Hi, I'd like you to start on a benchtop liquid handling workstation for screening labs. Their people still fill 384-well plates in stages; they want to load plates and tips, press start and walk away. It should hold at least ten plates or tip racks. Every well of a plate must be dosed at the same moment, because the reactions start on contact, with anything from 0.5 to 25 microlitres. It also has to move plates between places by itself, over labware up to 40 mm tall. A full plate weighs up to 300 g. Tips must come down within 0.5 mm of the well centres.

Plates and racks are the standard 127.76 x 85.48 mm, wells at 4.5 mm, the first one 12.13 and 8.99 mm from the edges. Use our disposable 25 microlitre tips. They seat on a taper from 2.4 to 2.7 mm over 10 mm and need about 1.5 N each. Whatever holds a tip must get down to 30 mm above the surface the plates stand on. The bench bay is 1,000 mm wide including anything that moves, 650 mm deep without cables and 720 mm high, and takes 90 kg. There's a 230 V socket good for 300 W and no compressed air. Rooms are 15 to 35 °C and everything gets wiped with 70% ethanol. Nothing may drop in a power cut, and people at the front and at the back must each be able to stop it.

We'll sell about 150 a year, and I want parts and assembly under €12,000. Ship it with one plate position fitted out; customers buy the others as they need them. We're a small instrument builder with two fitters, and tooling for the whole product can't pass €40,000.

**Design reasoning**

Sizes are in mm. Heights count from the bench; x runs right and y runs back from the machine's centre.

## What 384 tips ask for

Dosing every well at once needs 384 channels, 24 x 16 at 4.5. Seating the tips takes 384 x 1.5 = 576 N, so I design for 600 N. This load sizes the lift and the gantry. Moving the 384 pistons takes an estimated 510 N, but that stays inside the head. Carrying a plate is light beside both.

## The main choices

| Question | Chosen | Alternative, and why it loses |
|---|---|---|
| Deck layout | 4 x 3 places | 5 x 2, even packed at 140 pitch, sweeps 4 x 140 + 150 + 285 = 995 of the 1,000 bay, for only ten places |
| Carrying the head | Beam on two rails under a four-post frame | An arm from the rear posts reaches 387 to the front row: 600 N x 0.387 m = 232 N m at its root. The beam's rail sees 600 x 0.12 = 72 N m |
| Moving plates | Gripper on the head's mast | A second carriage needs another runner, motor and belt |
| Piston | 1.5 diameter | A 1.0 piston needs 31.8 of stroke for 25 µl; 1.5 needs 14.1 |
| Covers | Vacuum-cast polyurethane | Four injection tools at a guessed €20,000 each are twice the tooling budget |

## Reaching every place twice

Columns stand at x = -261, -111, 39 and 189, rows at y = -163, -62 and 39. The gripper hangs 150 left of the head, because their covers stand side by side. The mast must therefore travel 450 + 150 = 600, and it gets 612. The head runs from x = -267 to 345 and the gripper from -417 to 195, so both reach all twelve places. Depth travel is 206 for 202 needed.

The price is width. The frame is 749 wide, but the covers run out through its sides and sweep 897. A hood closes each side. It stands 110 out: 91 for the covers on the left, 16 of air and 3 of wall. The right needs less, but one forming tool then serves both, and 749 + 2 x 110 = 969 still fits the bay. At the left end of travel a held plate would reach 106 out and clear the hood by only 0.6, so the gripper may carry plates only between the columns, where they stay inside the frame. At the front end of the depth travel the covers pass 1 mm behind the front posts.

## Keeping 600 N inside the frame

The tip load closes through deck, base, posts, top frame, beam and mast. The beam is a 20 x 76 aluminium plate. With the head mid-span it twists by about 39,000 x 280 / (0.28 x 76 x 20³ x 26,000) = 2.5 mrad, or 0.17 across the 67.5 depth of the nozzle array, without counting the rail's help. Gantry runners have medium preload, and a rib on the head slide helps to keep the nozzles level.

The lift uses a 2 mm lead screw: 600 x 2 / 2π = 191 N mm, about 550 at 35% efficiency, against 700 from the running motor. The depth belt sees an estimated 95 N while tips are pressed on. On a 9.55 pitch radius that is 907 N mm, against about 960 of holding torque at the 1.6 A it is driven with. The margin is thin, so this motor keeps full current at standstill. On an estimated pull, 6% doesn't show that it holds: the pull must be measured before release, and a stronger motor fitted if it nears 100 N.

## 384 pistons in one block

Nozzle and barrel are one ground tube, pressed into a reamed 3.2 bore. At 4.5 pitch that leaves 1.3 of block between bores. An O-ring of 1.0 cord sits above each nozzle in a radial gap of (3.2 - 1.5) / 2 = 0.85, a 15% squeeze. The piston has 0.2 of play in its 1.7 barrel, so there it touches only the seal.

A stroke of 16 draws 1.767 x 16 = 28 µl. Below the rest position come 2 of blow-out and 13 of ejection. In those last 13 the piston plate pushes four columns that carry the stripper to the nozzles' ends. The stripper's face is stepped by 0.5 and 1, so it sheds eight columns of tips at a time. One motor thus doses and ejects. Its force for ejecting isn't shown yet: 700 N mm gives about 770 N at 35% efficiency, which leaves 260 beside the pistons for the springs and the grip of 128 tips, still to be measured.

The head is bolted to its runners. Changing it is service work, so a hand latch would add cost and play.

## Holding a plate without power

A spring closes the jaws and a motor-driven cam opens them. Spring rate is 79,000 x 0.8⁴ / (8 x 5.2³ x 38) = 0.76 N/mm. Round a plate the spring is stretched by 18.3, which gives 14 N. With pad friction of 0.5 that holds 14 N of weight; a full plate weighs 3 N. The pads open from 79 to 93 round the 85.48 plate.

Both lifts run on Tr10 x 2 screws. The lead angle's tangent is 2 / (π x 9) = 0.07, below the 0.1 or more of greased bronze on steel, so they lock themselves.

## Plates that return to the same spot

The deck's dowel holes are all made in one set-up, so the twelve places share one zero. A folded locator drops on two dowels at any of them. Its nest is 128.5 x 86.3 with flared guides, and a corner spring pushes the plate against the far guides. Where two rows meet, their locators share a screw.

## Pieces and how they are made

| Pieces | Material | Process, and what it asks |
|---|---|---|
| Base | Aluminium A356 | Sand-cast, machined; 1.5° draft. Solid, it would weigh 59 kg of the 90 |
| Posts | Aluminium 6063-T6 | Extruded, milled; one section for all four |
| Top frame, beam | Aluminium 6061-T6 | Routed from plate; rails drilled from one zero |
| Deck, mast, slides, pump plates, jaws | Aluminium 6061-T6 | Milled; rounded inside corners |
| Fascias, strips, tray, sheet brackets, locator | Steel DC01 | Laser-cut, folded where needed; coated or plated |
| Rear guard | Steel DC01 | Laser-cut, its niche folded and welded in; coated |
| Top cap, side guards | ABS V0 | Pressure-formed, trimmed; 1° draft |
| Nozzles | Stainless 316 | Drawn tube, plunge-ground |
| Pistons | Stainless 304 | Headed from wire, ground |
| Stripper columns | Stainless 303 | Turned |
| Fingers | Stainless 304 | Laser-cut, countersunk |
| Cam | Bronze CuSn12 | Milled |
| Four black covers | Cast polyurethane | Vacuum-cast; 2.5 walls, 1° draft |
| Inlay, bezel, lenses | Polycarbonate | Routed, taped on |

## Bought parts and power

Rails, runners, belts, motors, lead screws, bushes, sensors, chains and O-rings are bought. All six axes are steppers, so no air is needed. A 24 V, 150 W supply feeds them. Emergency stops at front right and rear left are wired in series, and either one drops motor power while the logic stays on.

## Order of assembly

1. Fit feet and stops to the base, then the posts.
2. On the bench, build the head: nozzles, seals, seal plate, stripper, then pistons. The seals centre the pistons before their plate is screwed tight. Build the gripper beside it, so that both fitters can work.
3. Hang both on the mast, the mast on the beam and the beam under the top frame.
4. Lower this gantry onto the posts. Fit supply, main board and wiring, then close the post strips.
5. Slide in the deck; fit locator, covers, fascias, guards and cap. The rear guard is lowered over its stop button.

## Check against the brief

| Target | Verdict |
|---|---|
| 1,000 x 650 x 720 | Met: 969 over the side guards, 565 from the lenses to the rear guard's screws, 648 high; the front door must fit in the 85 of depth left |
| 90 kg | Specified at 82 kg, 7 of them side and rear guards; the front door has the 8 left, and all is to be weighed with it |
| Ten places | Met: twelve, one fitted out |
| Press start, walk away | Open: the model has no start button; how a run is started and controlled has to be worked out |
| All wells at once | Met: 384 channels |
| 0.5 to 25 µl | Range met at 28 µl; accuracy at 0.5 µl to be tested |
| Within 0.5 of well centres | Missed if the head aims at the nest's centre: the corner spring sets a plate 0.37 and 0.41 off it, 0.55 in all. The control must aim at the plate's centre. Then to be tested; a full belt-motor step is 0.3, so full steps alone can be 0.15 off on each axis |
| Over 40 mm labware | Met: 54 of lift carries a plate 14 above it |
| Tip holder down to 30 | Met: 24.5 above the locator |
| 600 N tip load | Lift motor sufficient by working, 550 of 700 N mm; depth motor's hold not shown; tilt and sealing to be tested |
| Nothing drops | Met by working; to be proved by cutting power |
| 300 W, no air | Met: 24 V x 6.5 A at about 85% efficiency draws about 185 W |
| Stops front and back | Met as drawn, but the front door must leave its button in reach; how far the gantry coasts after a stop is to be measured |
| 15 to 35 °C, ethanol | Ethanol to be tested on painted covers, cap, side guards, inlay, bezel and lenses; motor and supply temperatures to be measured in a 35 °C room |
| €12,000; €40,000 tooling | Not costed, nor are the guards, their forming tool and the front door. Release needs quotes, and the hours two fitters would spend on 150 a year. Cast covers, laser-cut sheet, one post section and the shared mast serve it |

The covers pass beyond the frame by up to 91 on the left and 58 on the right, so at an open side a hand could be caught between cover and post. Fixed guards therefore close both sides and the back, each on six screws. The rear one has a niche, 104 wide and 134 high, that keeps the rear stop button in reach from outside.

Safety at the front is missed: there a hand can still be caught between cover and post or under the nozzles. Before release the machine needs an interlocked front door that keeps hands out until everything stands still, with the front stop button in reach from outside. The door's shape, its lock and the lock's wiring have to be worked out. The covers pass only 2 behind this button's collar, so a niche like the rear one doesn't fit. The model still lacks the door and its interlock.

Weak spots still open:
- The outer rows lie 1 mm short of the depth buffers, and aiming at the plate's centre takes 0.41 of that at the front. If assembly errors use up the rest, thinner buffers must go on, at the front by less than the 1 mm that the covers have to the posts.
- At its lowest point the head clears 40 mm labware in the row behind by only 0.5. The control must stop it at the 30 asked for, which leaves 6.

design.py (build123d, millimetres) builds the pieces and their assembly, and ends with product, the parts list, where each made piece names the folder of its shop programs. Part 1 of 3:

FILE: design.py
"""Benchtop liquid handling workstation: a 384-channel pipetting head and a plate gripper on an overhead gantry."""
import math

from build123d import *


UP, DOWN, FRONT, BACK, RIGHT, LEFT = Rot(0, 0, 0), Rot(180, 0, 0), Rot(90, 0, 0), Rot(-90, 0, 0), Rot(0, 90, 0), Rot(0, -90, 0)
ABOVE, BELOW = (Align.CENTER, Align.CENTER, Align.MIN), (Align.CENTER, Align.CENTER, Align.MAX)
CUT = Mode.SUBTRACT


def row(pitch, count=2, middle=0):
    return [middle + pitch * (k - (count - 1) / 2) for k in range(count)]


def grid(xs, ys, zs, face=UP, frame=UP):
    """A place at each x, y and z (one size or several), looking the way of face."""
    xs, ys, zs = (v if isinstance(v, (list, tuple)) else [v] for v in (xs, ys, zs))
    return [frame * Pos(x, y, z) * face for x in xs for y in ys for z in zs]


# Housing. Heights count from the bench.
WIDTH, DEPTH, HEIGHT, CORNER_R = 749, 559, 648, 22
BASE_Z, BASE_TOP, WINDOW_TOP, FRAME_Z = 4, 56, 499, 597
BASE_SKIN, BASE_WALL, BASE_DRAFT, RIB_X, RIB_Y = 8, 6.5, 1.5, row(220), row(140)
FRAME_T, FRAME_INSET, CAP_WALL, CAP_DRAFT = 10, 4, 3, 1
FRAME_TOP = FRAME_Z + FRAME_T
POST, POST_FACE, RELIEF_W, RELIEF_DEEP = 55.5, 52, 16, 4
SKIRT, CUTTER_R, GROOVE_AT, STRIP_W, SHEET, BRACKET_T = 8.5, 6.5, 45.5, 27, 1.5, 2  # skirt and cable groove
CORNERS = [Pos(x * WIDTH / 2, y * DEPTH / 2) * Rot(0, 0, 90 * k) for k, (x, y) in enumerate([(-1, -1), (1, -1), (1, 1), (-1, 1)])]
DIAGONAL = Rot(0, 0, 45)
POST_HOLES = grid(POST_FACE, row(37), row(150, 3, 277), RIGHT, DIAGONAL)
FRONT_SIDE, REAR_SIDE = (Rot(0, 0, a) * Pos(0, -DEPTH / 2) for a in (0, 180))
SIDES = [Rot(0, 0, a) * Pos(0, -WIDTH / 2) for a in (90, 270)]
FEET = grid(row(700), row(370), 0)
WASTE_AT, WASTE_SIZE = (-351, -41), (33, 122)
ACCESSORY_HOLES = grid(row(24, 2, -271), 156, BASE_TOP) + grid(-352, row(24, 2, -147), BASE_TOP)
GUARD_HOLES = grid(row(610), -273, BASE_TOP)
GUARD_MID, GUARD_L, GUARD_H, GUARD_DEEP = (BASE_TOP + WINDOW_TOP) / 2, 478, 460, 110  # the side guards' hoods clear the covers' sweep
GUARD_IN, GUARD_LAP, GUARD_Z = 31, 7.5, row(180, 3, GUARD_MID)  # screws from the posts' corners, and sheet beyond them
NICHE = (104, 57, 190)  # width, depth and top of the rear stop button's niche
STOPS, STOP_TRAVEL, STOP_PANEL, STOP_RECESS = [Pos(275, -248, BASE_TOP) * Rot(0, 0, -90), Pos(-259, 248, BASE_TOP) * Rot(0, 0, 90)], 4, 5, 32
INLAY_L, INLAY_W, INLAY_Z, BEZEL_L, BEZEL_W, BEZEL_X = 577, 31, 572, 78, 19, -244.5
LAMP_X, LENS_D, LENS_SIZE, LENS_T = (-274, -246, -219), 14, (16, 10), 2
INLAY = FRONT_SIDE * Pos(0, 0, INLAY_Z) * FRONT

# Deck and plate locator
DECK_X, DECK_Y, DECK_T = (-342, 257), (-232, 123), 4
PLACE_X, PLACE_PITCH, DOWEL_X = row(150, 4, -36), 101, 12
HEAD_X, HEAD_Y = 205, -62  # the head stands over the middle row
PLACE_EDGES, DOWEL_SEAT = row(PLACE_PITCH, 4, HEAD_Y), 2.98  # press fit
LOCATOR = Pos(PLACE_X[1], HEAD_Y - PLACE_PITCH, BASE_TOP + DECK_T)
NEST_L, NEST_W = 128.5, 86.3  # SBS nest for a plate of 127.76 x 85.48
GUIDE_W, GUIDE_X, GUIDE_Y, GUIDE_H, FLARE_Z, FLARE, LOCATOR_T = 10, row(105), row(70), 12, 6, 15, 1.5
GUIDES = (grid(GUIDE_X, NEST_W / 2, 0) + grid(GUIDE_X, NEST_W / 2, 0, UP, Rot(0, 0, 180))
          + grid(GUIDE_Y, NEST_L / 2, 0, UP, Rot(0, 0, 90)) + grid((-29, GUIDE_Y[1]), NEST_L / 2, 0, UP, Rot(0, 0, -90)))  # one stands back for the spring
LEAF_X, LEAF_Y, LEAF_T, LEAF_WASHER_T, LEAF_BEND_X, PADDLE_W, PADDLE_LEAN = (22.5, 40), 46.5, 0.5, 0.3, 56.7, 8, 30
LOCATOR_DOWELS, EAR_Y = [Pos(s * DOWEL_X, s * PLACE_PITCH / 2) for s in (-1, 1)], PLACE_PITCH / 2 + 6
EAR_ROOT_X, EAR_TIP_X = 10.5, 8.5  # the ears' slants clear those of the next row's locator

# Pump, about the middle of the nozzle array
HEAD = Pos(HEAD_X, HEAD_Y)
COLUMNS, ROWS, PITCH = 24, 16, 4.5  # SBS 384 wells
CHANNELS = grid(row(PITCH, COLUMNS), row(PITCH, ROWS), 0)
NOZZLE_Z, NOZZLE_TIP, NOZZLE_D, NOZZLE_CONE, BARREL_BORE = 196, 2.4, 2.7, 11, 1.7
STRIPPER_Z, BLOCK_Z, SEAT_Z, BLOCK_TOP, SEAL_TOP = 208, 212, 229, 234, 240
PISTON_D, PISTON_L, PISTON_SEAT, PISTON_HEAD, PRESS = 1.5, 41, 2, 5, 0.02  # pistons and nozzles are pressed into reamed seats
SEAL_CORD, GLAND_D, GLAND_DEEP = 1, 3.2, 1.2  # the gland squeezes its O-ring 15% onto the piston
NOZZLE_TOP, BARREL_D = BLOCK_TOP - GLAND_DEEP, GLAND_D - 0.02
NOZZLE_PROFILE = [(d / 2, z) for d, z in ((NOZZLE_TIP - 0.2, NOZZLE_Z), (NOZZLE_TIP, NOZZLE_Z + 1), (NOZZLE_D, NOZZLE_Z + NOZZLE_CONE), (NOZZLE_D, BLOCK_Z + 0.5),
                                          (BARREL_D, BLOCK_Z + 1.5), (BARREL_D, SEAT_Z - 1), (GLAND_D + PRESS, SEAT_Z), (GLAND_D + PRESS, NOZZLE_TOP))]
PISTON_PROFILE = [(PISTON_D / 2 - 0.2, -PISTON_L), (PISTON_D / 2, 0.6 - PISTON_L), (PISTON_D / 2, 0), ((PISTON_SEAT + PRESS) / 2, 1), ((PISTON_SEAT + PRESS) / 2, PISTON_HEAD)]
ASPIRATE, BLOW_OUT, EJECT = 16, 2, 13  # 16 of stroke draws 28 microlitres; the stripper runs down to the nozzles' ends
PISTON_Z = SEAL_TOP + EJECT + BLOW_OUT
DRIVE_Z, DRIVE_TOP, NUT_L, PLATE = PISTON_Z + PISTON_HEAD, PISTON_Z + 31, 18, 10
MOTOR_PLATE_Z = DRIVE_TOP + NUT_L + ASPIRATE
BLOCK_X, BLOCK_Y, MOVING_Y = row(133), (-45, 48), row(86)
RODS, ROD_D, ROD_Z, ROD_L, BUSH_D, BUSH_L = grid(row(117), 0, 0), 6, 220, 110, 12, 19
ROD_SEAT, BUSH_SEAT = ROD_D - 0.03, BUSH_D + 0.03  # the rods are pressed in, the bushes bonded
STRIPPER_COLUMNS, COLUMN_D, COLUMN_HEAD, SPRING_SEAT_Z = grid(row(118), row(54), 0), 5, 3, 223
COLUMN_SHANK, COLUMN_HEAD_D, COLUMN_L, COLUMN_TAP = COLUMN_D - 0.1, 7.8, SEAL_TOP + EJECT - BLOCK_Z, 9
STRIPPER_SPRING = dict(wire=0.6, outer=7, active_coils=14, free_length=34, fitted_length=SEAL_TOP + EJECT - COLUMN_HEAD - SPRING_SEAT_Z)
PUMP_MOTOR, PUMP_SCREW_L = Pos(0, 0, MOTOR_PLATE_Z + PLATE) * Rot(0, 0, 90) * DOWN, 50

# Mast and the two lifts, about the same middle
GRIPPER_X = -150
SLIDE_Y, SLIDE_TOP, MAST_X, MAST_Y, MAST_TOP = (48, 56), 390, (-195.3, 84.3), (72, 90), 490.3
SLIDE_RIB, SLIDE_SCREW_X = 24, row(118) + row(44)
NECK_X, NECK_W, NECK_TOP = -39, 70, 575
LEG_X, LEG_Z = (-190.3, -96), 148.7  # the mast's leg closes the gripper housing at the rear
MAST_OUTLINE = [(-74, 156), (MAST_X[1], 156), (MAST_X[1], MAST_TOP), (NECK_X + NECK_W / 2, MAST_TOP), (NECK_X + NECK_W / 2, NECK_TOP), (NECK_X - NECK_W / 2, NECK_TOP),
                (NECK_X - NECK_W / 2, MAST_TOP), (MAST_X[0], MAST_TOP), (MAST_X[0], 352), (LEG_X[0], 335), (LEG_X[0], LEG_Z), (LEG_X[1], LEG_Z), (LEG_X[1], 195), (-74, 195)]
HEAD_DROP, GRIPPER_DROP, OVERRUN, LEAD, LIFT_SCREW_L = 110, 54, 2, 2, 140
LIFT_X, LIFT_Y, LIFT_RAIL_X, LIFT_RAIL_L, RUNNER_Z = (0, -165), 38, (-30, 30, -165), 180, 346
SHELF_X, SHELF_FRONT, SHELF_Z = (-193, 50), -45, SLIDE_TOP + PLATE + NUT_L + OVERRUN
SHELF_TOP = SHELF_Z + PLATE
LIFT_RAILS = grid(LIFT_RAIL_X, MAST_Y[0], RUNNER_Z - HEAD_DROP / 2, FRONT * Rot(0, 0, 90))
LIFT_RUNNERS = grid(LIFT_RAIL_X, MAST_Y[0], RUNNER_Z, FRONT * Rot(0, 0, 90))
LIFT_MOTORS = [Pos(x, LIFT_Y, SHELF_TOP) * Rot(0, 0, turn) * DOWN for x, turn in zip(LIFT_X, (90, -90))]
LIFT_NUTS = grid(LIFT_X, LIFT_Y, SLIDE_TOP + PLATE)

# Black covers
COVER_WALL, COVER_DRAFT, COVER_TOP, COVER_BACK, COVER_SCREW_Y = 2.5, 1, 493, 84, 78
COVER_FRONT, COVER_HALF, COVER_CROWN, COVER_R, COVER_Z, COVER_SIDE_Z, HOUSING_W = -58, 87, 3, (9, 9), 230, 253, 143
RECESS_FLOOR, RECESS_MOUTH, RECESS_Z, RECESS_DEEP = (110, 205, 14), (152, 234, 36), 369, 4
SHELL_X, SHELL_R, SHELL_FRONT, SHELL_Z = (-43, 60), (18, 2), -56, 146
STEP_X, STEP_R, STEP_FRONT, STEP_BEVEL = (-48, SHELL_X[1]), (22, 3.5), COVER_FRONT, 3  # hood and head cover pass behind the front posts
STEP_EDGE = [(-49, 332), (1, 278), (62, 240)]  # above this arc the gripper housing stands proud
PANEL_X, PANEL_Z, PANEL_R, SEAM = 0, (167, 466), 8, 1

# Gripper, about the middle between its fingers
GRIPPER, GRIPPER_SLIDE_X = Pos(GRIPPER_X, 0), (-37.5, 53)
JAW_BASE_Z, JAW_RAIL_L, JAW_X, JAW_Y, JAW_Z, JAW_T, JAW_RUNNER_Y, JAW_STROKE = 234, 95, (-14, 40), (11, 40.5), 219.25, 9.5, 25, 7
JAWS = [Pos(0, 0, JAW_Z) * face for face in (UP, DOWN)]
JAW_RAIL, CAM_X, CAM_Z = Pos(0, 0, JAW_BASE_Z) * Rot(0, 0, 90) * DOWN, 30, (11, 28)
JAW_MOTOR = Pos(CAM_X, 0, JAW_BASE_Z + PLATE) * DOWN
CAM_SCREW = Pos(0, 0, 15.5) * BACK
FINGER_W, FINGER_T, FINGER_Z, FINGER_SHOULDER, NOTCH_W, NOTCH_H, PAD_T = 28, 2.5, 117.5, 138, 12, 10, 1
FINGERS = [Rot(0, 0, a) * Pos(0, -JAW_Y[1]) * FRONT for a in (180, 0)]
JAW_SPRING_X, JAW_SPRING = -19.7, dict(wire=0.8, outer=6, active_coils=38, free_length=42, fitted_length=2 * JAW_RUNNER_Y + 3.8)

RAILS = {20: (17.5, 60, 6, 9.5, 8.5), 15: (10, 40, 3.5, 6, 4.5), 9: (6.5, 20, 3.5, 6, 3.5)}  # width: height, pitch, hole, counterbore, its depth
RUNNERS = {20: (77.5, 44, 4.6, 30, 36, 32, 5, 6), 15: (58.8, 32, 4, 16, 25, 25, 3, 4), 9: (28.9, 20, 2, 10, 10, 15, 3, 3)}  # length, width, gap, top, pitches, thread, depth
MOTORS = {23: (56.4, 56, 47.14, 38.1), 17: (42.3, 48, 31, 22)}  # NEMA size: side, length, screw pitch, pilot
END_STOP, SENSOR_L, SENSOR_GAP, TIE_ARM, TIE_H = 10, 45, 1, 9, 3.5
BUFFER_BORE, BUFFER_D, BUFFER_L = END_STOP - 0.2, 16, 8  # stretched over the gantry's end stops
TEETH, BELT_PITCH, BELT_W, BELT_R, BELT_T, BELT_Z = 20, 3, 9, 9.15, 1.2, 20.5  # HTD 3M
PULLEY_SCREW = Pos(0, 0, 10.5) * BACK
CHAIN_R, CHAIN_H, CHAIN_W, CHAIN_END = 28, 15, 24, 20

# Gantry
X_TRAVEL, Y_TRAVEL, X_RAIL_L, Y_RAIL_L, X_CENTRES, Y_CENTRES = 306, 103, 700, 290, 672, 390
CARRIAGE_X = HEAD_X + NECK_X
BEAM_X, BEAM_Y, BEAM_Z, X_RAIL_Z, X_BELT_Z, MOTOR_WALL = row(732), (58, 78), (491, 567), 553, 519, 6
X_RAIL, X_RUNNER = grid((0, CARRIAGE_X), BEAM_Y[0], X_RAIL_Z, FRONT)
Y_RAIL_X, Y_RAIL_Y, FOOT_T = row(560), 109, 30
Y_RAIL = Pos(0, Y_RAIL_Y, FRAME_Z) * Rot(0, 0, 90) * DOWN
BRIDGE_FEET = grid(Y_RAIL_X, 0, 0)
Y_RAILS = [foot * Y_RAIL for foot in BRIDGE_FEET]
Y_MOTOR_Y, MOTOR_BLOCK_H, SPACER_BORE, SPACER_D, SPACER_L, IDLER_L = 225, 35, 5.3, 14, 8, 13
X_DRIVE = Pos(X_CENTRES / 2, BEAM_Y[0] + MOTOR_WALL, X_BELT_Z) * FRONT * Rot(0, 0, 180)
Y_DRIVE = Pos(0, Y_MOTOR_Y, FRAME_Z - MOTOR_BLOCK_H) * Rot(0, 0, -90)
X_MOTOR, Y_MOTOR = X_DRIVE * Rot(0, 0, 90), Y_DRIVE * Rot(0, 0, 180)
X_IDLER = Pos(-X_CENTRES / 2, BEAM_Y[0], X_BELT_Z) * FRONT
Y_IDLER = Pos(0, Y_MOTOR_Y - Y_CENTRES, FRAME_Z) * Rot(0, 0, 90) * DOWN
CLAMP_L, CLAMP_T = 28, 12
X_CLAMP = Pos(CARRIAGE_X, HEAD_Y + MAST_Y[1], X_BELT_Z - BELT_R - BELT_T) * BACK
Y_CLAMP = Pos(BELT_R + BELT_T, sum(BEAM_Y) / 2, BEAM_Z[1]) * Rot(0, 0, -90)
ARM_L, TROUGH_TOP, X_CHAIN_Y, X_CHAIN_RUNS, Y_CHAIN_RUNS = 110, 500, -31, (84.5, 235.5), (60, 60)
ARMS = grid(row(716), BEAM_Y[0], 511, FRONT)
X_CHAIN = Pos(0, X_CHAIN_Y, TROUGH_TOP) * Rot(0, 0, 180)
ANCHOR_X, Y_CHAIN_Y, CHAIN_SPAN = 278, -88, 2 * CHAIN_R + CHAIN_H + 1
Y_CHAIN = Pos(ANCHOR_X, Y_CHAIN_Y, FRAME_TOP + CHAIN_W / 2 + 1) * LEFT * Rot(0, 0, -90)
TOWER_X, TOWER_TIE_Y = ANCHOR_X - CHAIN_SPAN, 42
BUFFER_ASIDE, Y_SQUEEZE = 18.5, 1  # the bridge's travel ends this deep in its buffers, short of the posts
X_STOPS = grid(row(2 * X_TRAVEL + RUNNERS[20][0] + BUFFER_D), -BUFFER_ASIDE, 0, UP, X_RAIL)
Y_STOPS = [p for rail in Y_RAILS for p in grid(row(2 * (Y_TRAVEL - Y_SQUEEZE) + RUNNERS[20][0] + BUFFER_D), BUFFER_ASIDE, 0, UP, rail)]
LIFT_STOPS = [p * Pos(-drop - (RUNNERS[15][0] + END_STOP) / 2, -13) for p, drop in zip(LIFT_RUNNERS[1:], (HEAD_DROP, GRIPPER_DROP))]

# All six axes have stepper motors, and there is no air supply
# Electrics
TRAY_X, TRAY_Y, TRAY_TOP = (-270, 25), (125, 268), FRAME_TOP + BRACKET_T
SUPPLY, INLET, EARTH = Pos(-170, 190, TRAY_TOP), Pos(-22, TRAY_Y[1], 627) * BACK * Rot(0, 0, 90), Pos(-5, 170, FRAME_TOP)
TERMINAL_Y, ROCKER_Y, INLET_TABS = row(9.5, 7, -12.25), 14, [(0, 19, -32), (0, 9, -32), (0, -11.5, -32)]  # live, neutral, earth
BOARD_T, BOARD_LIFT, LAMP_LIFT, PILLAR_L = 1.6, 6, 8, 40
MAIN_SIZE, HEAD_BOARD_SIZE, LAMP_SIZE = (160, 86), (200, 52), (100, 24)
MAIN_BOARD, HEAD_BOARD, USB_X = Pos(155, 229, FRAME_TOP + BOARD_LIFT), Pos(-65, -19, SHELF_TOP + BOARD_LIFT), 55
LAMP_BOARD_X = -234
LAMP_BOARD = INLAY * Pos(LAMP_BOARD_X, 0, -LAMP_LIFT - BOARD_T)
MAIN_HOLES, HEAD_BOARD_HOLES, LAMP_HOLES = grid(row(150), row(76), 0), grid(row(95, 3), row(42), 0), grid((-26, 44), 0, 0)
CAP_PILLARS = grid(row(310, 3), row(200), HEIGHT - CAP_WALL)
VENTS = [(x, 628, 3.5, 24, 1.5) for x in row(10, 6, -310) + row(10, 12, 110) + row(10, 6, 310)]  # x, z, width, height, corner
CAP_WINDOWS = [(INLET.position.X, INLET.position.Z, 54, 33, 3), (MAIN_BOARD.position.X + USB_X, 620, 20, 18, 3), *VENTS]
FEED_X = -56  # where the wires enter the head cover
WIRE_HOLES = grid(52, Y_MOTOR_Y, FRAME_TOP) + grid(-203, -235, FRAME_TOP)
Y_SENSOR = Pos(52, BEAM_Y[1] + Y_TRAVEL - 5, BEAM_Z[1] + SENSOR_GAP)  # each sensor's place is its sensing face
X_SENSOR = Pos(X_TRAVEL - 9, BEAM_Y[0] - SENSOR_GAP, 502) * BACK
LIFT_SENSORS = grid((-42, -122), sum(SLIDE_Y) / 2, SLIDE_TOP + OVERRUN + SENSOR_GAP)
PUMP_SENSOR = Pos(-44, -6, DRIVE_TOP + ASPIRATE + SENSOR_GAP)
JAW_SENSOR = Pos(28, -43, JAW_Z + JAW_T / 2 + SENSOR_GAP)
ACROSS = Rot(0, 0, 90)  # a tie mount leads its wires along y unless it is turned
FRAME_TIES = [Pos(x, y, FRAME_TOP) * Rot(0, 0, turn) for x, y, turn in (
    (335, -195, 0), (335, -20, 0), (305, 165, 50), (-330, 195, 20), (-150, 113, -90), (40, 120, -70), (-170, -195, -60), (40, -70, -50), (145, 110, 0),
    (270, -43, 180), (245, 165, 45), (68, 148, -70))]
BEAM_TIES = grid(312, BEAM_Y[0] + 5, BEAM_Z[1], ACROSS)
TROUGH_TIES = grid((300, 166, 32), X_CHAIN_Y, TROUGH_TOP, ACROSS)
MAST_TIES = grid(-86, MAST_Y[0], 404, FRONT) + grid(-114, MAST_Y[0], 404, FRONT * Rot(0, 0, 180)) + grid(FEED_X, MAST_Y[0], 518, FRONT)
HEAD_TIES = grid(-60, SLIDE_Y[1], 378, BACK)
GRIPPER_TIES = grid(-136, SLIDE_Y[1], 378, BACK) + grid(-136, SLIDE_Y[0], 356, FRONT)
BASE_TIES = [stop * Pos(0, 40, -BASE_SKIN) * Rot(0, 180, 0) for stop in STOPS]

# Screwed joints, set with thread locker on the gantry: standard, thread, length, grip, and places on the joint face that look toward the heads
CAP, BUTTON, SUNK, PAN, THUMB = "ISO4762 M", "ISO7380 M", "ISO10642 M", "ISO7045 M", "thumb screw M"
CLEARANCE, COUNTERBORE = {2: 2.2, 3: 3.4, 4: 4.5, 5: 5.5, 6: 6.6}, {3: 6.5, 4: 8, 5: 10, 6: 11}
SCREWS = {
    "Post screw": (CAP, 6, 25, BASE_SKIN - 1, grid(43.5, row(32), BASE_TOP, DOWN, DIAGONAL)),
    "Frame screw": (CAP, 6, 25, FRAME_T, grid(43.5, row(32), FRAME_Z, UP, DIAGONAL)),
    "Strip screw": (BUTTON, 3, 6, SHEET, grid(POST_FACE - SHEET, row(18), row(200, 3, 275), RIGHT, DIAGONAL)),
    "Fascia screw": (BUTTON, 4, 10, SHEET, grid(row(170, 3), 10.5, FRAME_Z, DOWN)),
    "Side guard screw": (BUTTON, 4, 10, CAP_WALL, grid(row(DEPTH - 2 * GUARD_IN), 0, GUARD_Z, FRONT)),
    "Rear guard screw": (BUTTON, 4, 8, SHEET, grid(row(WIDTH - 2 * GUARD_IN), 0, GUARD_Z, FRONT)),
    "Cap screw": (SUNK, 3, 8, CAP_WALL, CAP_PILLARS),
    "Deck screw": (BUTTON, 5, 10, DECK_T / 2, grid((-290, 206), (-225, 116), BASE_TOP)),
    "Locator screw": (BUTTON, 4, 6, LOCATOR_T, grid(0, row(PLACE_PITCH), 0)),
    "Leaf screw": (PAN, 2, 2, LEAF_T + LEAF_WASHER_T, grid(row(10, 2, sum(LEAF_X) / 2), 52, LOCATOR_T)),  # the washer keeps its tip off the deck
    "X rail screw": (CAP, 5, 20, 9, grid(row(RAILS[20][1], 12), 0, 0)),
    "Y rail screw": (CAP, 5, 18, 9, grid(row(RAILS[20][1], 5), 0, 0)),
    "Lift rail screw": (CAP, 3, 12, 5.5, grid(row(RAILS[15][1], 5), 0, 0)),
    "Jaw rail screw": (CAP, 3, 10, 3, grid(row(RAILS[9][1], 5), 0, 0)),
    "X runner screw": (CAP, 5, 18, 12.8, grid(*map(row, RUNNERS[20][4:6]), RUNNERS[20][3])),
    "Y runner screw": (CAP, 5, 35, FOOT_T, grid(*map(row, RUNNERS[20][4:6]), RUNNERS[20][3])),
    "Lift runner screw": (CAP, 3, 8, 4.5, grid(*map(row, RUNNERS[15][4:6]), RUNNERS[15][3])),
    "Jaw runner screw": (CAP, 3, 12, JAW_T, grid(*map(row, RUNNERS[9][4:6]), RUNNERS[9][3])),
    "Beam screw": (CAP, 6, 25, 13.5, grid(0, BEAM_Y[1], (544, 558), FRONT)),
    "Motor screw": (CAP, 4, 10, 5, grid(row(MOTORS[23][2]), row(MOTORS[23][2]), 0, DOWN)),
    "Jaw motor screw": (CAP, 3, 10, 6, grid(row(MOTORS[17][2]), row(MOTORS[17][2]), 0)),
    "Motor block screw": (CAP, 5, 12, 4.5, grid(0, row(43), MOTOR_BLOCK_H)),
    "X idler screw": (CAP, 5, 50, SPACER_L + IDLER_L, [X_IDLER]),
    "Y idler screw": (CAP, 5, 40, SPACER_L + IDLER_L, [Y_IDLER]),
    "Clamp screw": (CAP, 3, 30, 24, grid(row(8), CLAMP_T / 2, 0)),
    "Belt screw": (CAP, 3, 20, CLAMP_T + BELT_T, grid(row(21), -BELT_T, (7, 24), BACK)),
    "Trough screw": (BUTTON, 5, 10, BRACKET_T, [p * Pos(0, 0, ARM_L) for p in ARMS]),
    "Chain screw": (BUTTON, 3, 5, 2.5, grid(-CHAIN_END / 2, row(8), 0)),
    "Anchor screw": (BUTTON, 4, 10, BRACKET_T, grid(ANCHOR_X + 14, row(18, 2, Y_CHAIN_Y + 18), FRAME_TOP)),
    "Tower screw": (BUTTON, 4, 10, BRACKET_T, grid(row(12, 2, TOWER_X - 20), sum(BEAM_Y) / 2, BEAM_Z[1])),
    "Tow bracket screw": (BUTTON, 4, 10, BRACKET_T, grid(NECK_X, MAST_Y[0], row(12, 2, X_RAIL_Z), FRONT)),
    "End stop screw": (BUTTON, 5, 16, END_STOP + 1, [UP]),
    "Shelf screw": (CAP, 5, 30, MAST_Y[1] - MAST_Y[0], grid((-177, -153, -60, 40), MAST_Y[0], SHELF_Z + PLATE / 2, BACK)),
    "Nut screw": (CAP, 3, 10, 4, [Rot(0, 0, a) * Pos(10, 0) for a in range(45, 360, 90)]),
    "Nut bracket screw": (CAP, 4, 20, PLATE, grid(row(34), sum(SLIDE_Y) / 2 - LIFT_Y, -PLATE)),
    "Block screw": (CAP, 4, 12, 3.6, grid(SLIDE_SCREW_X, SLIDE_Y[0], (BLOCK_Z + 6, BLOCK_TOP - 6), BACK)),
    "Motor plate screw": (CAP, 4, 12, 3.6, grid(SLIDE_SCREW_X, SLIDE_Y[0], MOTOR_PLATE_Z + PLATE / 2, BACK)),
    "Seal plate screw": (CAP, 3, 8, 2.5, grid(row(30, 4), row(80), BLOCK_TOP)),
    "Piston plate screw": (CAP, 3, 12, 7.5, grid(row(120), row(74), DRIVE_Z) + grid(row(50), row(79), DRIVE_Z)),
    "Stripper screw": (SUNK, 3, 10, BLOCK_Z - STRIPPER_Z, [p * Pos(0, 0, BLOCK_Z) * DOWN for p in STRIPPER_COLUMNS]),
    "Housing screw": (BUTTON, 3, 8, COVER_WALL, grid(row(80), BLOCK_Y[0], MOTOR_PLATE_Z + PLATE / 2, FRONT)),
    "Thumb screw": (THUMB, 3, 8, COVER_WALL, grid(9, BLOCK_Y[0], 226, FRONT)),
    "Jaw base screw": (CAP, 4, 16, 8, grid((-26, 30), SLIDE_Y[0], JAW_BASE_Z + PLATE / 2, BACK)),
    "Finger screw": (SUNK, 3, 8, FINGER_T, grid(row(9), JAW_Z, 0)),
    "Spring screw": (CAP, 3, 16, 9, grid(JAW_X[0], JAW_RUNNER_Y, 0, LEFT)),
    "Shell screw": (SUNK, 3, 8, COVER_WALL + 0.2, grid((-29, 40), COVER_SCREW_Y, LEG_Z, DOWN) + grid(MAST_X[0] - GRIPPER_X, COVER_SCREW_Y, 476, LEFT) + grid(50, COVER_SCREW_Y, MAST_TOP)),
    "Cover screw": (SUNK, 3, 8, COVER_WALL + 0.2, grid(MAST_X[1], COVER_SCREW_Y, (275, 470), RIGHT) + grid(16, COVER_SCREW_Y, MAST_TOP)),
    "Panel screw": (SUNK, 3, 8, COVER_WALL + 0.2, grid(LEG_X[0] - GRIPPER_X, COVER_SCREW_Y, (185, 300), LEFT) + grid(MAST_X[0] - GRIPPER_X, COVER_SCREW_Y, 448, LEFT)),
    "Tray screw": (BUTTON, 4, 10, BRACKET_T, grid((TRAY_X[0] + 8, TRAY_X[1] - 8), (133, 250), FRAME_TOP)),
    "Supply screw": (BUTTON, 3, 4, BRACKET_T, grid(row(117), row(77), 0, DOWN)),  # the supply takes 2 of screw at most
    "Board screw": (BUTTON, 3, 6, BOARD_T, [UP]),
    "Mount screw": (BUTTON, 3, 6, 2, grid(TIE_ARM, 0, 0)),
    "Short mount screw": (BUTTON, 3, 5, 2, grid(TIE_ARM, 0, 0)),  # its thread is blind in the base's skin
}


# Features that many pieces share; each works on the part that is being built.
def slab(xs, ys, zs, radius=0, mode=Mode.ADD):
    """A block between these sizes, with its upright corners rounded."""
    with BuildSketch(Plane.XY.offset(zs[0])) as plan:
        with Locations((sum(xs) / 2, sum(ys) / 2)):
            Rectangle(xs[1] - xs[0], ys[1] - ys[0])
        if radius:
            fillet(plan.vertices(), radius)
    extrude(plan.sketch, zs[1] - zs[0], mode=mode)


def holes(places, d, z0, z1):
    with Locations([p * Pos(0, 0, z0) for p in places]):
        Cylinder(d / 2, z1 - z0, align=ABOVE, mode=CUT)


def spots(screw, frames=(UP,)):
    return [frame * p for frame in frames for p in SCREWS[screw][4]]


def tapped(screw, frames=(UP,), depth=None):
    _, d, length, grip, _ = SCREWS[screw]
    holes(spots(screw, frames), d, -(depth or math.ceil(length - grip + 0.6 * d)), 0)


def cleared(screw, frames=(UP,), sink=0):
    standard, d, _, grip, _ = SCREWS[screw]
    holes(spots(screw, frames), CLEARANCE[d], 0, grip)
    if sink:
        holes(spots(screw, frames), COUNTERBORE[d], grip, grip + sink)
    if standard == SUNK:
        with Locations([p * Pos(0, 0, grip) for p in spots(screw, frames)]):
            Cone(0, 1.12 * d, 1.12 * d, align=BELOW, mode=CUT)


def motor_seat(places, passage, thickness):
    """NEMA 23: a recess for the pilot, a way through, and four threads."""
    holes(places, MOTORS[23][3] + 0.1, 0, 2)
    holes(places, passage, 0, thickness)
    tapped("Motor screw", places, PLATE)


def turned(*profile):
    with BuildPart() as part:
        with BuildSketch(Plane.XZ):
            Polygon(*profile, align=None)
        revolve()
    return part.part


def ring(bore, d, length):
    return turned((bore / 2, 0), (d / 2, 0), (d / 2, length), (bore / 2, length))


def folded(plane, inside, thickness, width, radius=None):
    """Sheet bent along a line of corners, the metal on its right, centred on the plane."""
    with BuildPart() as part:
        with BuildSketch(plane):
            with BuildLine():
                FilletPolyline(*inside, radius=radius or thickness)
                offset(amount=thickness, side=Side.RIGHT)
            make_face()
        extrude(amount=width / 2, both=True)
    return part.part


# Housing
def base_pockets():
    """The cast hollows between the ribs."""
    inset = 2 * (SKIRT + 5)
    with BuildPart() as pockets:
        with BuildSketch(Plane.XY.offset(BASE_Z - 3)):
            chamfer(Rectangle(WIDTH - inset, DEPTH - inset).vertices(), 14)
            with Locations(grid(RIB_X, 0, 0), grid(0, RIB_Y, 0, ACROSS)):
                Rectangle(BASE_WALL, WIDTH, mode=CUT)
            with Locations(FEET):
                Rectangle(24, 24, mode=CUT)
            with Locations(WASTE_AT):
                Rectangle(WASTE_SIZE[0] + 2 * BASE_WALL, WASTE_SIZE[1] + 2 * BASE_WALL, mode=CUT)
        extrude(amount=BASE_TOP - BASE_SKIN - BASE_Z + 3, taper=BASE_DRAFT)
        fillet(pockets.edges().filter_by_position(Axis.Z, BASE_Z, BASE_TOP / 2), 8)
        fillet(pockets.edges().group_by(Axis.Z)[-1], 3)
    return pockets.part


def make_base():
    step, notch = 2 * (SKIRT + 0.3), 2 * (POST + 0.3)  # the corners step in for the posts' skirts
    with BuildPart() as base:
        with BuildSketch(Plane.XY.offset(BASE_Z)):
            RectangleRounded(WIDTH - step, DEPTH - step, CORNER_R)
            Rectangle(WIDTH - notch, DEPTH)
            Rectangle(WIDTH, DEPTH - notch)
            with Locations(CORNERS), Locations((POST - 4, 4.9), (4.9, POST - 4)):
                Circle(CUTTER_R, mode=CUT)  # cutter reliefs behind the skirts
        extrude(amount=BASE_TOP - BASE_Z)
        add(base_pockets(), mode=CUT)
        slab(row(WASTE_SIZE[0], 2, WASTE_AT[0]), row(WASTE_SIZE[1], 2, WASTE_AT[1]), (BASE_Z, BASE_TOP), 6.5, CUT)
        holes(FEET, 10, BASE_Z, BASE_TOP)
        holes(FEET, 12, BASE_Z + 24, BASE_TOP)
        holes(STOPS, 22.5, -BASE_SKIN, 0)
        holes(STOPS, STOP_RECESS, -BASE_SKIN - 4, -STOP_PANEL)
        holes(ACCESSORY_HOLES, 6, -BASE_SKIN, 0)
        holes(GUARD_HOLES, 4, -12, 0)
        holes(grid(PLACE_X, PLACE_EDGES, BASE_TOP), 5.5, -1.5, 0)  # room for the locator screws' tips
        holes([c * DIAGONAL * Pos(GROOVE_AT, 0) for c in CORNERS], 8.5, BASE_TOP - BASE_SKIN, BASE_TOP)
        cleared("Post screw", CORNERS, sink=45)
        tapped("Deck screw", depth=BASE_SKIN)
        tapped("Short mount screw", BASE_TIES)
    return base.part


def post_section():
    flat = POST_FACE * math.sqrt(2) - POST
    with BuildSketch() as section:
        Polygon((0, 0), (POST, 0), (POST, flat), (flat, POST), (0, POST), align=None)
        fillet(section.vertices().sort_by_distance((0, 0))[0], CORNER_R)
        with BuildSketch(mode=CUT) as void:
            Polygon((12, 12), (34, 12), (12, 34), align=None)
            fillet(void.vertices(), 4)
        with Locations(DIAGONAL * Pos(POST_FACE, 0)):
            Rectangle(2 * SHEET, STRIP_W + 0.6, mode=CUT)
            RectangleRounded(23, 10, 3, mode=CUT)  # cable groove
    return section.sketch


def make_post():
    with BuildPart() as post:
        with BuildSketch(Plane.XY.offset(BASE_Z)):
            add(post_section())
        extrude(amount=FRAME_Z - BASE_Z)
        with BuildPart(mode=CUT):  # the seat for the base's corner, and the relief along each window
            with BuildSketch(Plane.XZ.offset(-SKIRT)), Locations((SKIRT, BASE_TOP)):
                RectangleRounded(2 * POST, 2 * POST, CUTTER_R, align=(Align.MIN, Align.MAX))
            extrude(amount=-POST)
            with BuildSketch(Plane.XZ):
                with Locations((POST, (BASE_TOP + WINDOW_TOP) / 2)):
                    SlotOverall(WINDOW_TOP - BASE_TOP, 2 * RELIEF_W, rotation=90)
            extrude(amount=-RELIEF_DEEP, taper=45)
            mirror(about=Plane((0, 0, 0), z_dir=(1, -1, 0)))
        for screw in ("Post screw", "Frame screw", "Strip screw"):
            tapped(screw)
        holes(POST_HOLES, 4, -9, 0)
        holes(grid(GUARD_IN, 0, GUARD_Z, FRONT) + grid(0, GUARD_IN, GUARD_Z, LEFT), 4, -10, 0)  # guard threads, alike on all four posts
    return post.part


def make_post_strip():
    with BuildPart() as strip:
        slab((POST_FACE - SHEET, POST_FACE), row(STRIP_W), (BASE_TOP + 0.5, FRAME_Z - 0.5))
        cleared("Strip screw", [DIAGONAL.inverse()])
    return strip.part


def make_top_frame():
    with BuildPart() as frame:
        slab(row(WIDTH - 2 * FRAME_INSET), row(DEPTH - 2 * FRAME_INSET), (FRAME_Z, FRAME_TOP), CORNER_R - FRAME_INSET)
        slab((TOWER_X - 7, TOWER_X + 17), (Y_CHAIN_Y - 6, BEAM_Y[1] + Y_TRAVEL + 8), (FRAME_Z, FRAME_TOP), 7, CUT)
        with BuildSketch(Y_IDLER):
            SlotOverall(12, 5.5)  # the idler slides here to tension the belt
        extrude(amount=-FRAME_T, mode=CUT)
        cleared("Frame screw", CORNERS)
        cleared("Motor block screw", [Y_DRIVE], sink=6)
        for screw, frames in (("Y rail screw", Y_RAILS), ("Fascia screw", [FRONT_SIDE, REAR_SIDE, *SIDES]), ("Tray screw", [UP]), ("Anchor screw", [UP]), ("Mount screw", FRAME_TIES)):
            tapped(screw, frames, FRAME_T)
        tapped("End stop screw", Y_STOPS, FRAME_T)
        holes([Y_SENSOR], 8, 0, SENSOR_L)
        holes([MAIN_BOARD * p for p in MAIN_HOLES], 3, -BOARD_LIFT - FRAME_T, 0)
        holes(CAP_PILLARS, 3, -PILLAR_L - FRAME_T, 0)
        holes(CAP_PILLARS, 10, -PILLAR_L, 0)
        holes(spots("Supply screw", [SUPPLY]), 8.5, 0, 2 * FRAME_T)
        holes([c * DIAGONAL * Pos(GROOVE_AT, 0) for c in CORNERS], 8.5, FRAME_Z, FRAME_TOP)
        holes(WIRE_HOLES, 11, -FRAME_T, 0)
    return frame.part


def make_fascia(side, lip=True):
    low, high = WINDOW_TOP + SHEET, FRAME_Z - SHEET
    with BuildPart() as fascia:
        add(folded(Plane.YZ, [(16, high), (SHEET, high), *([(SHEET, low), (9, low)] if lip else [(SHEET, WINDOW_TOP)])], SHEET, side - 2 * POST - 0.6))
        cleared("Fascia screw")
    return fascia.part


def make_front_fascia():
    inlay = FRONT_SIDE.inverse() * INLAY
    with BuildPart() as fascia:
        add(make_fascia(WIDTH))
        holes(grid(LAMP_X, 0, 0, UP, inlay), 7, -SHEET, 0)
        holes([inlay * Pos(LAMP_BOARD_X, 0) * p for p in LAMP_HOLES], 4.2, -SHEET, 0)
    return fascia.part


def make_rear_fascia():
    return make_fascia(WIDTH)


def make_side_fascia():
    return make_fascia(DEPTH, lip=False)


def cap_body(inset=0):
    with BuildPart() as body:
        with BuildSketch(Plane.XY.offset(FRAME_Z + 0.5)):
            RectangleRounded(WIDTH - 2 * inset, DEPTH - 2 * inset, CORNER_R - inset)
        extrude(amount=HEIGHT - FRAME_Z - 0.5 - inset, taper=CAP_DRAFT)
        fillet(body.edges().group_by(Axis.Z)[-1], 5 - inset)
    return body.part


def make_top_cap():
    with BuildPart() as cap:
        add(cap_body())
        add(cap_body(CAP_WALL), mode=CUT)
        with BuildSketch(Plane.XZ.offset(-DEPTH / 2)):  # inlet, USB plug and vents lie at the rear, where spills run past
            for x, z, wide, high, corner in CAP_WINDOWS:
                with Locations((x, z)):
                    RectangleRounded(wide, high, corner)
        extrude(amount=2 * CAP_WALL, mode=CUT)
        cleared("Cap screw")
    return cap.part


def guard_body(inset=0):
    with BuildPart() as body:
        with BuildSketch(Plane.XZ), Locations((0, GUARD_MID)):
            RectangleRounded(GUARD_L - 2 * inset, GUARD_H - 2 * inset, 20 - inset)
        extrude(amount=GUARD_DEEP - inset, taper=CAP_DRAFT)
        fillet(body.edges().group_by(Axis.Y)[0], 5 - inset)
    return body.part


def make_side_guard():
    """A hood that the covers run out into; one shape serves both sides."""
    with BuildPart() as guard:
        with BuildSketch(Plane.XZ), Locations((0, GUARD_MID)):
            RectangleRounded(DEPTH - 2 * (GUARD_IN - GUARD_LAP), GUARD_H + 30, 12)
        extrude(amount=CAP_WALL)
        add(guard_body())
        add(guard_body(CAP_WALL), mode=CUT)
        cleared("Side guard screw")
    return guard.part


def make_rear_guard():
    """Its niche leaves the rear stop button in reach from outside and is closed toward the deck."""
    wide, deep, top = NICHE
    low = BASE_TOP + 0.5
    left, right = row(wide, 2, (REAR_SIDE.inverse() * STOPS[1]).position.X)
    with BuildPart() as guard:
        with BuildSketch(Plane.XZ), Locations((0, GUARD_MID)):
            RectangleRounded(WIDTH - 2 * (GUARD_IN - GUARD_LAP), WINDOW_TOP - BASE_TOP + 20, 6)
        extrude(amount=SHEET)
        slab((left, right), (-SHEET, 0), (low, top), mode=CUT)
        add(folded(Plane.XY.offset((low + top) / 2), [(right, 0), (right, deep), (left, deep), (left, 0)], SHEET, top - low))
        slab((left - SHEET, right + SHEET), (0, deep + SHEET), (top, top + SHEET))
        cleared("Rear guard screw")
    return guard.part


def make_inlay():
    with BuildPart() as inlay:
        with BuildSketch():
            SlotOverall(INLAY_L, INLAY_W)
            with Locations((BEZEL_X, 0)):
                SlotOverall(BEZEL_L + 1.4, BEZEL_W + 1.4, mode=CUT)
        extrude(amount=SHEET)
    return inlay.part


def make_bezel():
    with BuildPart() as bezel:
        with BuildSketch():
            SlotOverall(BEZEL_L, BEZEL_W)
            with Locations((LAMP_X[0] - BEZEL_X, 0)):
                Circle(LENS_D / 2 + 0.15, mode=CUT)
            with Locations([(x - BEZEL_X, 0) for x in LAMP_X[1:]]):
                SlotOverall(LENS_SIZE[0] + 0.3, LENS_SIZE[1] + 0.3, mode=CUT)
        extrude(amount=SHEET)
    return bezel.part


def make_round_lens():
    return ring(0, LENS_D, LENS_T)


def make_oblong_lens():
    with BuildPart() as lens:
        with BuildSketch():
            SlotOverall(*LENS_SIZE)
        extrude(amount=LENS_T)
    return lens.part


# Deck
def make_deck():
    top = BASE_TOP + DECK_T
    with BuildPart() as deck:
        slab(DECK_X, DECK_Y, (BASE_TOP, top), 4)
        for x, y, _ in (p.position for p in spots("Deck screw")):  # notches for the screw heads, open to the edge
            slab(row(11, 2, x), row(25, 2, y + math.copysign(7, y)), (top - DECK_T / 2, top), 5, CUT)
        cleared("Deck screw")
        holes(grid(PLACE_X, PLACE_EDGES, 0), 4, BASE_TOP, top)
        holes(grid([x + s for x in PLACE_X for s in row(2 * DOWEL_X)], PLACE_EDGES, 0), DOWEL_SEAT, BASE_TOP, top)
    return deck.part


def guide():
    """An upright tab with a flared lead-in, its inner face on y = 0. The tight bend lets a plate lie flat."""
    lean = (GUIDE_H - FLARE_Z) * math.tan(math.radians(FLARE))
    with BuildPart() as tab:
        add(folded(Plane.YZ, [(-3, LOCATOR_T), (0, LOCATOR_T), (0, 4)], LOCATOR_T, GUIDE_W, LOCATOR_T / 2))
        add(folded(Plane.YZ, [(LOCATOR_T + lean, GUIDE_H), (LOCATOR_T, FLARE_Z), (LOCATOR_T, 4)], LOCATOR_T, GUIDE_W, LOCATOR_T / 2))
        fillet(tab.edges().filter_by(lambda e: abs(e.length - LOCATOR_T) < 0.01).group_by(Axis.Z)[-1], 4)
    return tab.part


def make_locator():
    """Each ear takes half a screw, which it shares with the locator in the next row."""
    edge = (NEST_W - LOCATOR_T) / 2
    with BuildPart() as locator:
        with BuildSketch():
            Rectangle(NEST_L - LOCATOR_T, 2 * edge)
            Polygon((-38, -edge), (-41, -49), (-32, -EAR_Y), (-EAR_TIP_X, -EAR_Y), (EAR_ROOT_X, -edge), align=None)
            Polygon((-EAR_ROOT_X, edge), (46, edge), (46, EAR_Y), (EAR_TIP_X, EAR_Y), align=None)
            with Locations((-31, 30)):
                Circle(2.5, mode=CUT)  # marks the side of row A
        extrude(amount=LOCATOR_T)
        with Locations(GUIDES):
            add(guide())
        holes(LOCATOR_DOWELS, 3.1, 0, LOCATOR_T)
        cleared("Locator screw")
        tapped("Leaf screw")
    return locator.part


def make_corner_spring():
    """A low leaf whose paddle crosses the nest's corner and presses a plate against the far guides; in an empty nest it is slack."""
    foot, back, arm, radius = LOCATOR_T + LEAF_T, LEAF_Y + LEAF_T, 12, 4 * LEAF_T
    slant, knee = Pos(LEAF_BEND_X, LEAF_Y) * Rot(0, 0, -45), FLARE_Z + 1
    tip = (slant * Pos(arm, 0)).position
    with BuildPart() as leaf:
        add(folded(Plane.YZ.offset(sum(LEAF_X) / 2), [(back, FLARE_Z), (back, foot), (EAR_Y - 1, foot)], LEAF_T, LEAF_X[1] - LEAF_X[0], radius))
        slab((LEAF_X[1], LEAF_X[1] + 1), (LEAF_Y, back), (foot + radius, FLARE_Z))
        add(folded(Plane.XY.offset((foot + FLARE_Z) / 2), [(tip.X, tip.Y), (LEAF_BEND_X, LEAF_Y), (LEAF_X[1] + 1, LEAF_Y)], LEAF_T, FLARE_Z - foot, radius))
        with Locations(slant * Pos(arm - PADDLE_W / 2, LEAF_T)):
            add(folded(Plane.YZ, [((GUIDE_H - knee) * math.tan(math.radians(PADDLE_LEAN)), GUIDE_H), (0, knee), (0, foot)], LEAF_T, PADDLE_W, radius))
        cleared("Leaf screw")
    return leaf.part


# Gantry
def make_beam():
    with BuildPart() as beam:
        slab(BEAM_X, BEAM_Y, BEAM_Z)
        with BuildSketch(X_DRIVE * Pos(-10, 10)):
            RectangleRounded(80, 80, 7)  # the motor's bay
        extrude(amount=-20, mode=CUT)
        motor_seat([X_DRIVE], 16, MOTOR_WALL)
        with BuildSketch(X_IDLER):
            SlotOverall(12, 5.5)  # the idler slides here to tension the belt
        extrude(amount=-20, mode=CUT)
        cleared("Beam screw", BRIDGE_FEET, sink=7)
        for screw, frames in (("X rail screw", [X_RAIL]), ("Clamp screw", [Y_CLAMP]), ("Tower screw", [UP]), ("Mount screw", BEAM_TIES)):
            tapped(screw, frames)
        tapped("End stop screw", X_STOPS)
        holes(ARMS, 5, -20, 0)
        holes([X_SENSOR], 8, 0, SENSOR_L)
    return beam.part


def make_bridge_foot():
    with BuildPart() as foot:
        slab(row(RUNNERS[20][1]), (BEAM_Y[1], Y_RAIL_Y + 26), (BEAM_Z[1] - FOOT_T, BEAM_Z[1]))
        cleared("Y runner screw", [Y_RAIL])
        tapped("Beam screw")
    return foot.part


def make_motor_block():
    with BuildPart() as block:
        slab(row(58), row(58), (0, MOTOR_BLOCK_H), 3)
        slab(row(58), row(28), (MOTOR_WALL, MOTOR_BLOCK_H), mode=CUT)
        motor_seat([UP], 16, MOTOR_WALL)
        tapped("Motor block screw")
    return block.part


def make_idler_spacer():
    return ring(SPACER_BORE, SPACER_D, SPACER_L)


def make_belt_clamp():
    with BuildPart() as clamp:
        slab(row(CLAMP_L), (0, CLAMP_T), (0, CLAMP_L))
        cleared("Clamp screw", sink=4)
        cleared("Belt screw")
    return clamp.part


def make_belt_grip():
    with BuildPart() as grip:
        slab(row(CLAMP_L), (-BELT_T - 6, -BELT_T), (3, CLAMP_L))
        with Locations(grid(row(BELT_PITCH, 5), -BELT_T, 0)):
            Box(2, 2.4, CLAMP_L, align=ABOVE, mode=CUT)  # grooves for the belt's teeth
        tapped("Belt screw")
    return grip.part


def make_chain_trough():
    front = BEAM_Y[0] - ARM_L
    with BuildPart() as trough:
        add(folded(Plane.YZ, [(front, TROUGH_TOP + 24), (front, TROUGH_TOP), (front + 36, TROUGH_TOP)], BRACKET_T, BEAM_X[1] - BEAM_X[0]))
        cleared("Trough screw")
        tapped("Chain screw", [X_CHAIN])
        tapped("Mount screw", TROUGH_TIES)
    return trough.part


def make_tow_bracket():
    """Tows the cross chain's moving end."""
    z, y, back = TROUGH_TOP + CHAIN_SPAN, X_CHAIN_Y - HEAD_Y, MAST_Y[0] - BRACKET_T
    with BuildPart() as bracket:
        add(folded(Plane.YZ.offset(NECK_X), [(back, z - 32), (back, z), (y - 12, z)], BRACKET_T, 36))
        cleared("Tow bracket screw")
        holes(grid((NECK_X - 5, NECK_X + 12), row(8, 2, y), z), 3.4, 0, BRACKET_T)
    return bracket.part


def make_chain_tower():
    """Rises from the beam through the top frame and tows the depth chain's moving end."""
    z, middle = BEAM_Z[1] + BRACKET_T, Y_CHAIN.position.Z
    with BuildPart() as tower:
        add(folded(Plane.XZ.offset(-sum(BEAM_Y) / 2), [(TOWER_X - 33, z), (TOWER_X - BRACKET_T, z), (TOWER_X - BRACKET_T, middle)], BRACKET_T, 20))
        slab((TOWER_X - BRACKET_T, TOWER_X), (Y_CHAIN_Y, BEAM_Y[1]), row(20, 2, middle))
        cleared("Tower screw")
        holes(grid(TOWER_X, (Y_CHAIN_Y + CHAIN_END / 2, TOWER_TIE_Y), row(8, 2, middle), RIGHT), 3.4, -BRACKET_T, 0)
    return tower.part


def make_chain_anchor():
    x, z = ANCHOR_X + BRACKET_T, FRAME_TOP + BRACKET_T
    with BuildPart() as anchor:
        add(folded(Plane.XZ.offset(-Y_CHAIN_Y - 18), [(x, z + 22), (x, z), (x + 20, z)], BRACKET_T, 36))
        cleared("Anchor screw")
        tapped("Chain screw", [Y_CHAIN])
    return anchor.part


def make_supply_tray():
    y = TRAY_Y[1] - BRACKET_T
    with BuildPart() as tray:
        add(folded(Plane.YZ.offset(sum(TRAY_X) / 2), [(TRAY_Y[0], TRAY_TOP), (y, TRAY_TOP), (y, HEIGHT - CAP_WALL - 0.7)], BRACKET_T, TRAY_X[1] - TRAY_X[0]))
        with BuildSketch(INLET):
            RectangleRounded(27.5, 47.5, 2)  # IEC C14 inlet with fuse and switch
        extrude(amount=-BRACKET_T, mode=CUT)
        cleared("Tray screw")
        cleared("Supply screw", [SUPPLY])
        holes([EARTH], 4, 0, BRACKET_T)
    return tray.part


def board(size, fixings):
    with BuildPart() as part:
        slab(row(size[0]), row(size[1]), (0, BOARD_T))
        holes(fixings, 3.2, 0, BOARD_T)
    return part.part


def make_main_board():
    return board(MAIN_SIZE, MAIN_HOLES)


def make_head_board():
    return board(HEAD_BOARD_SIZE, HEAD_BOARD_HOLES)


def make_lamp_board():
    return board(LAMP_SIZE, LAMP_HOLES)


# Mast
def make_mast():
    with BuildPart() as mast:
        with BuildSketch(Plane.XZ.offset(-MAST_Y[1])) as outline:
            Polygon(*MAST_OUTLINE, align=None)
            fillet(outline.vertices().filter_by_position(Axis.Y, 190, NECK_TOP), 7)
            fillet(outline.vertices().group_by(Axis.Y)[1], 13)
            fillet(outline.vertices().group_by(Axis.Y)[0], 4)
        extrude(amount=MAST_Y[1] - MAST_Y[0])
        cleared("X runner screw", [HEAD.inverse() * X_RUNNER], sink=6)
        cleared("Shelf screw")
        tapped("Cover screw")
        tapped("Shell screw", [GRIPPER])
        tapped("Panel screw", [GRIPPER])
        for screw, frames in (("Lift rail screw", LIFT_RAILS), ("Clamp screw", [HEAD.inverse() * X_CLAMP]), ("Tow bracket screw", [UP]), ("Mount screw", MAST_TIES)):
            tapped(screw, frames)
        tapped("End stop screw", LIFT_STOPS)
    return mast.part


def make_shelf():
    with BuildPart() as shelf:
        slab(SHELF_X, (SHELF_FRONT, MAST_Y[0]), (SHELF_Z, SHELF_TOP))
        fillet(shelf.edges().filter_by(Axis.Z).group_by(Axis.Y)[0], 16)
        slab((-120, -78), (MAST_Y[0] - 10, MAST_Y[1]), (SHELF_Z, SHELF_TOP), 7, CUT)  # way for the wires
        motor_seat(LIFT_MOTORS, 11, PLATE)
        holes(LIFT_SENSORS, 8, 0, SENSOR_L)
        holes([HEAD_BOARD * p for p in HEAD_BOARD_HOLES], 3, -BOARD_LIFT - PLATE, 0)
        tapped("Shelf screw")
    return shelf.part


def make_nut_bracket():
    with BuildPart() as bracket:
        slab(row(44), (-15, SLIDE_Y[1] - LIFT_Y), (-PLATE, 0), 3)
        holes([UP], 11, -PLATE, 0)
        tapped("Nut screw", depth=PLATE)
        cleared("Nut bracket screw")
    return bracket.part


# Black covers, drafted toward the front
def drafted(xs, ys, zs, radii, inset=0, crown=0, edge=None, rounded=0):
    """The lower edge is level, with rounded corners, or an arc through three points."""
    left, right, front, back = xs[0] + inset, xs[1] - inset, ys[0] + inset, ys[1]
    lean = (back - front) * math.tan(math.radians(COVER_DRAFT))
    with BuildPart() as body:
        with BuildSketch() as plan:
            with BuildLine():
                sides = Polyline((right - lean, front + crown), (right, back), (left, back), (left + lean, front + crown))
                SagittaArc(sides @ 0, sides @ 1, crown) if crown else Line(sides @ 0, sides @ 1)
            make_face()
            for x, radius in zip(xs, radii):
                fillet(plan.vertices().sort_by_distance((x, front))[0], max(radius - inset, 1.5))
        extrude(amount=HEIGHT)
        with BuildSketch(Plane.XZ.offset(-back)) as view:
            with BuildLine():
                low = ThreePointArc(*edge) if edge else Line((left - 0.5, zs[0]), (right + 0.5, zs[0]))
                Polyline(low @ 1, ((low @ 1).X, zs[1]), ((low @ 0).X, zs[1]), low @ 0)
            make_face()
            if rounded:
                fillet(view.vertices().group_by(Axis.Y)[0], rounded)
        extrude(amount=back - front + 1, taper=COVER_DRAFT, mode=Mode.INTERSECT)
    return body.part


def eased(body, side, radius):
    """Rounds the edges of the bottom (side 0) or top (side -1), all but the rear one."""
    return body.fillet(radius, body.faces().sort_by(Axis.Z)[side].edges().sort_by(Axis.Y)[:-1])

def dish(front):
    with BuildPart() as recess:
        for y, size in ((front - 0.2, RECESS_MOUTH), (front + RECESS_DEEP, RECESS_FLOOR)):
            with BuildSketch(Pos(0, y, RECESS_Z) * FRONT):
                RectangleRounded(*size)
        loft()
    return recess.part


def make_head_cover():
    xs, ys, wall, gap = row(2 * COVER_HALF), (COVER_FRONT, COVER_BACK), (-COVER_HALF - 1, 6 - COVER_HALF), SHELF_FRONT - 1
    arch = [(xs[0] - 1, COVER_SIDE_Z), (0, COVER_Z), (xs[1] + 1, COVER_SIDE_Z)]
    with BuildPart() as cover:
        add(eased(drafted(xs, ys, (COVER_Z, COVER_TOP), COVER_R, 0, COVER_CROWN, arch), -1, 1.5 * COVER_WALL))
        add(dish(COVER_FRONT), mode=CUT)
        with BuildPart(mode=CUT):
            add(eased(drafted(xs, ys, (1, COVER_TOP - COVER_WALL), COVER_R, COVER_WALL, COVER_CROWN), -1, COVER_WALL / 2))
            add(dish(COVER_FRONT + COVER_WALL), mode=CUT)
        with BuildSketch(Plane.YZ.offset(wall[0])):  # the left wall is open to the shelf and the wire loop
            Polygon((SLIDE_Y[0], 1), (ys[1], 1), (ys[1], HEIGHT), (gap, HEIGHT), (gap, SHELF_Z - 1), (SLIDE_Y[0], SHELF_Z - 3), align=None)
        extrude(amount=wall[1] - wall[0], mode=CUT)
        with BuildSketch(Plane.XY.offset(MAST_TOP - 3)):  # and the top to the mast's neck and the feed
            Polygon((wall[0], gap), (wall[1], gap), (wall[1] + 2, 50), (FEED_X + 12, 50), (FEED_X + 13, 71), (5, 71), (6, ys[1]), (wall[0], ys[1]), align=None)
        extrude(amount=PLATE, mode=CUT)
        cleared("Cover screw")
    return cover.part
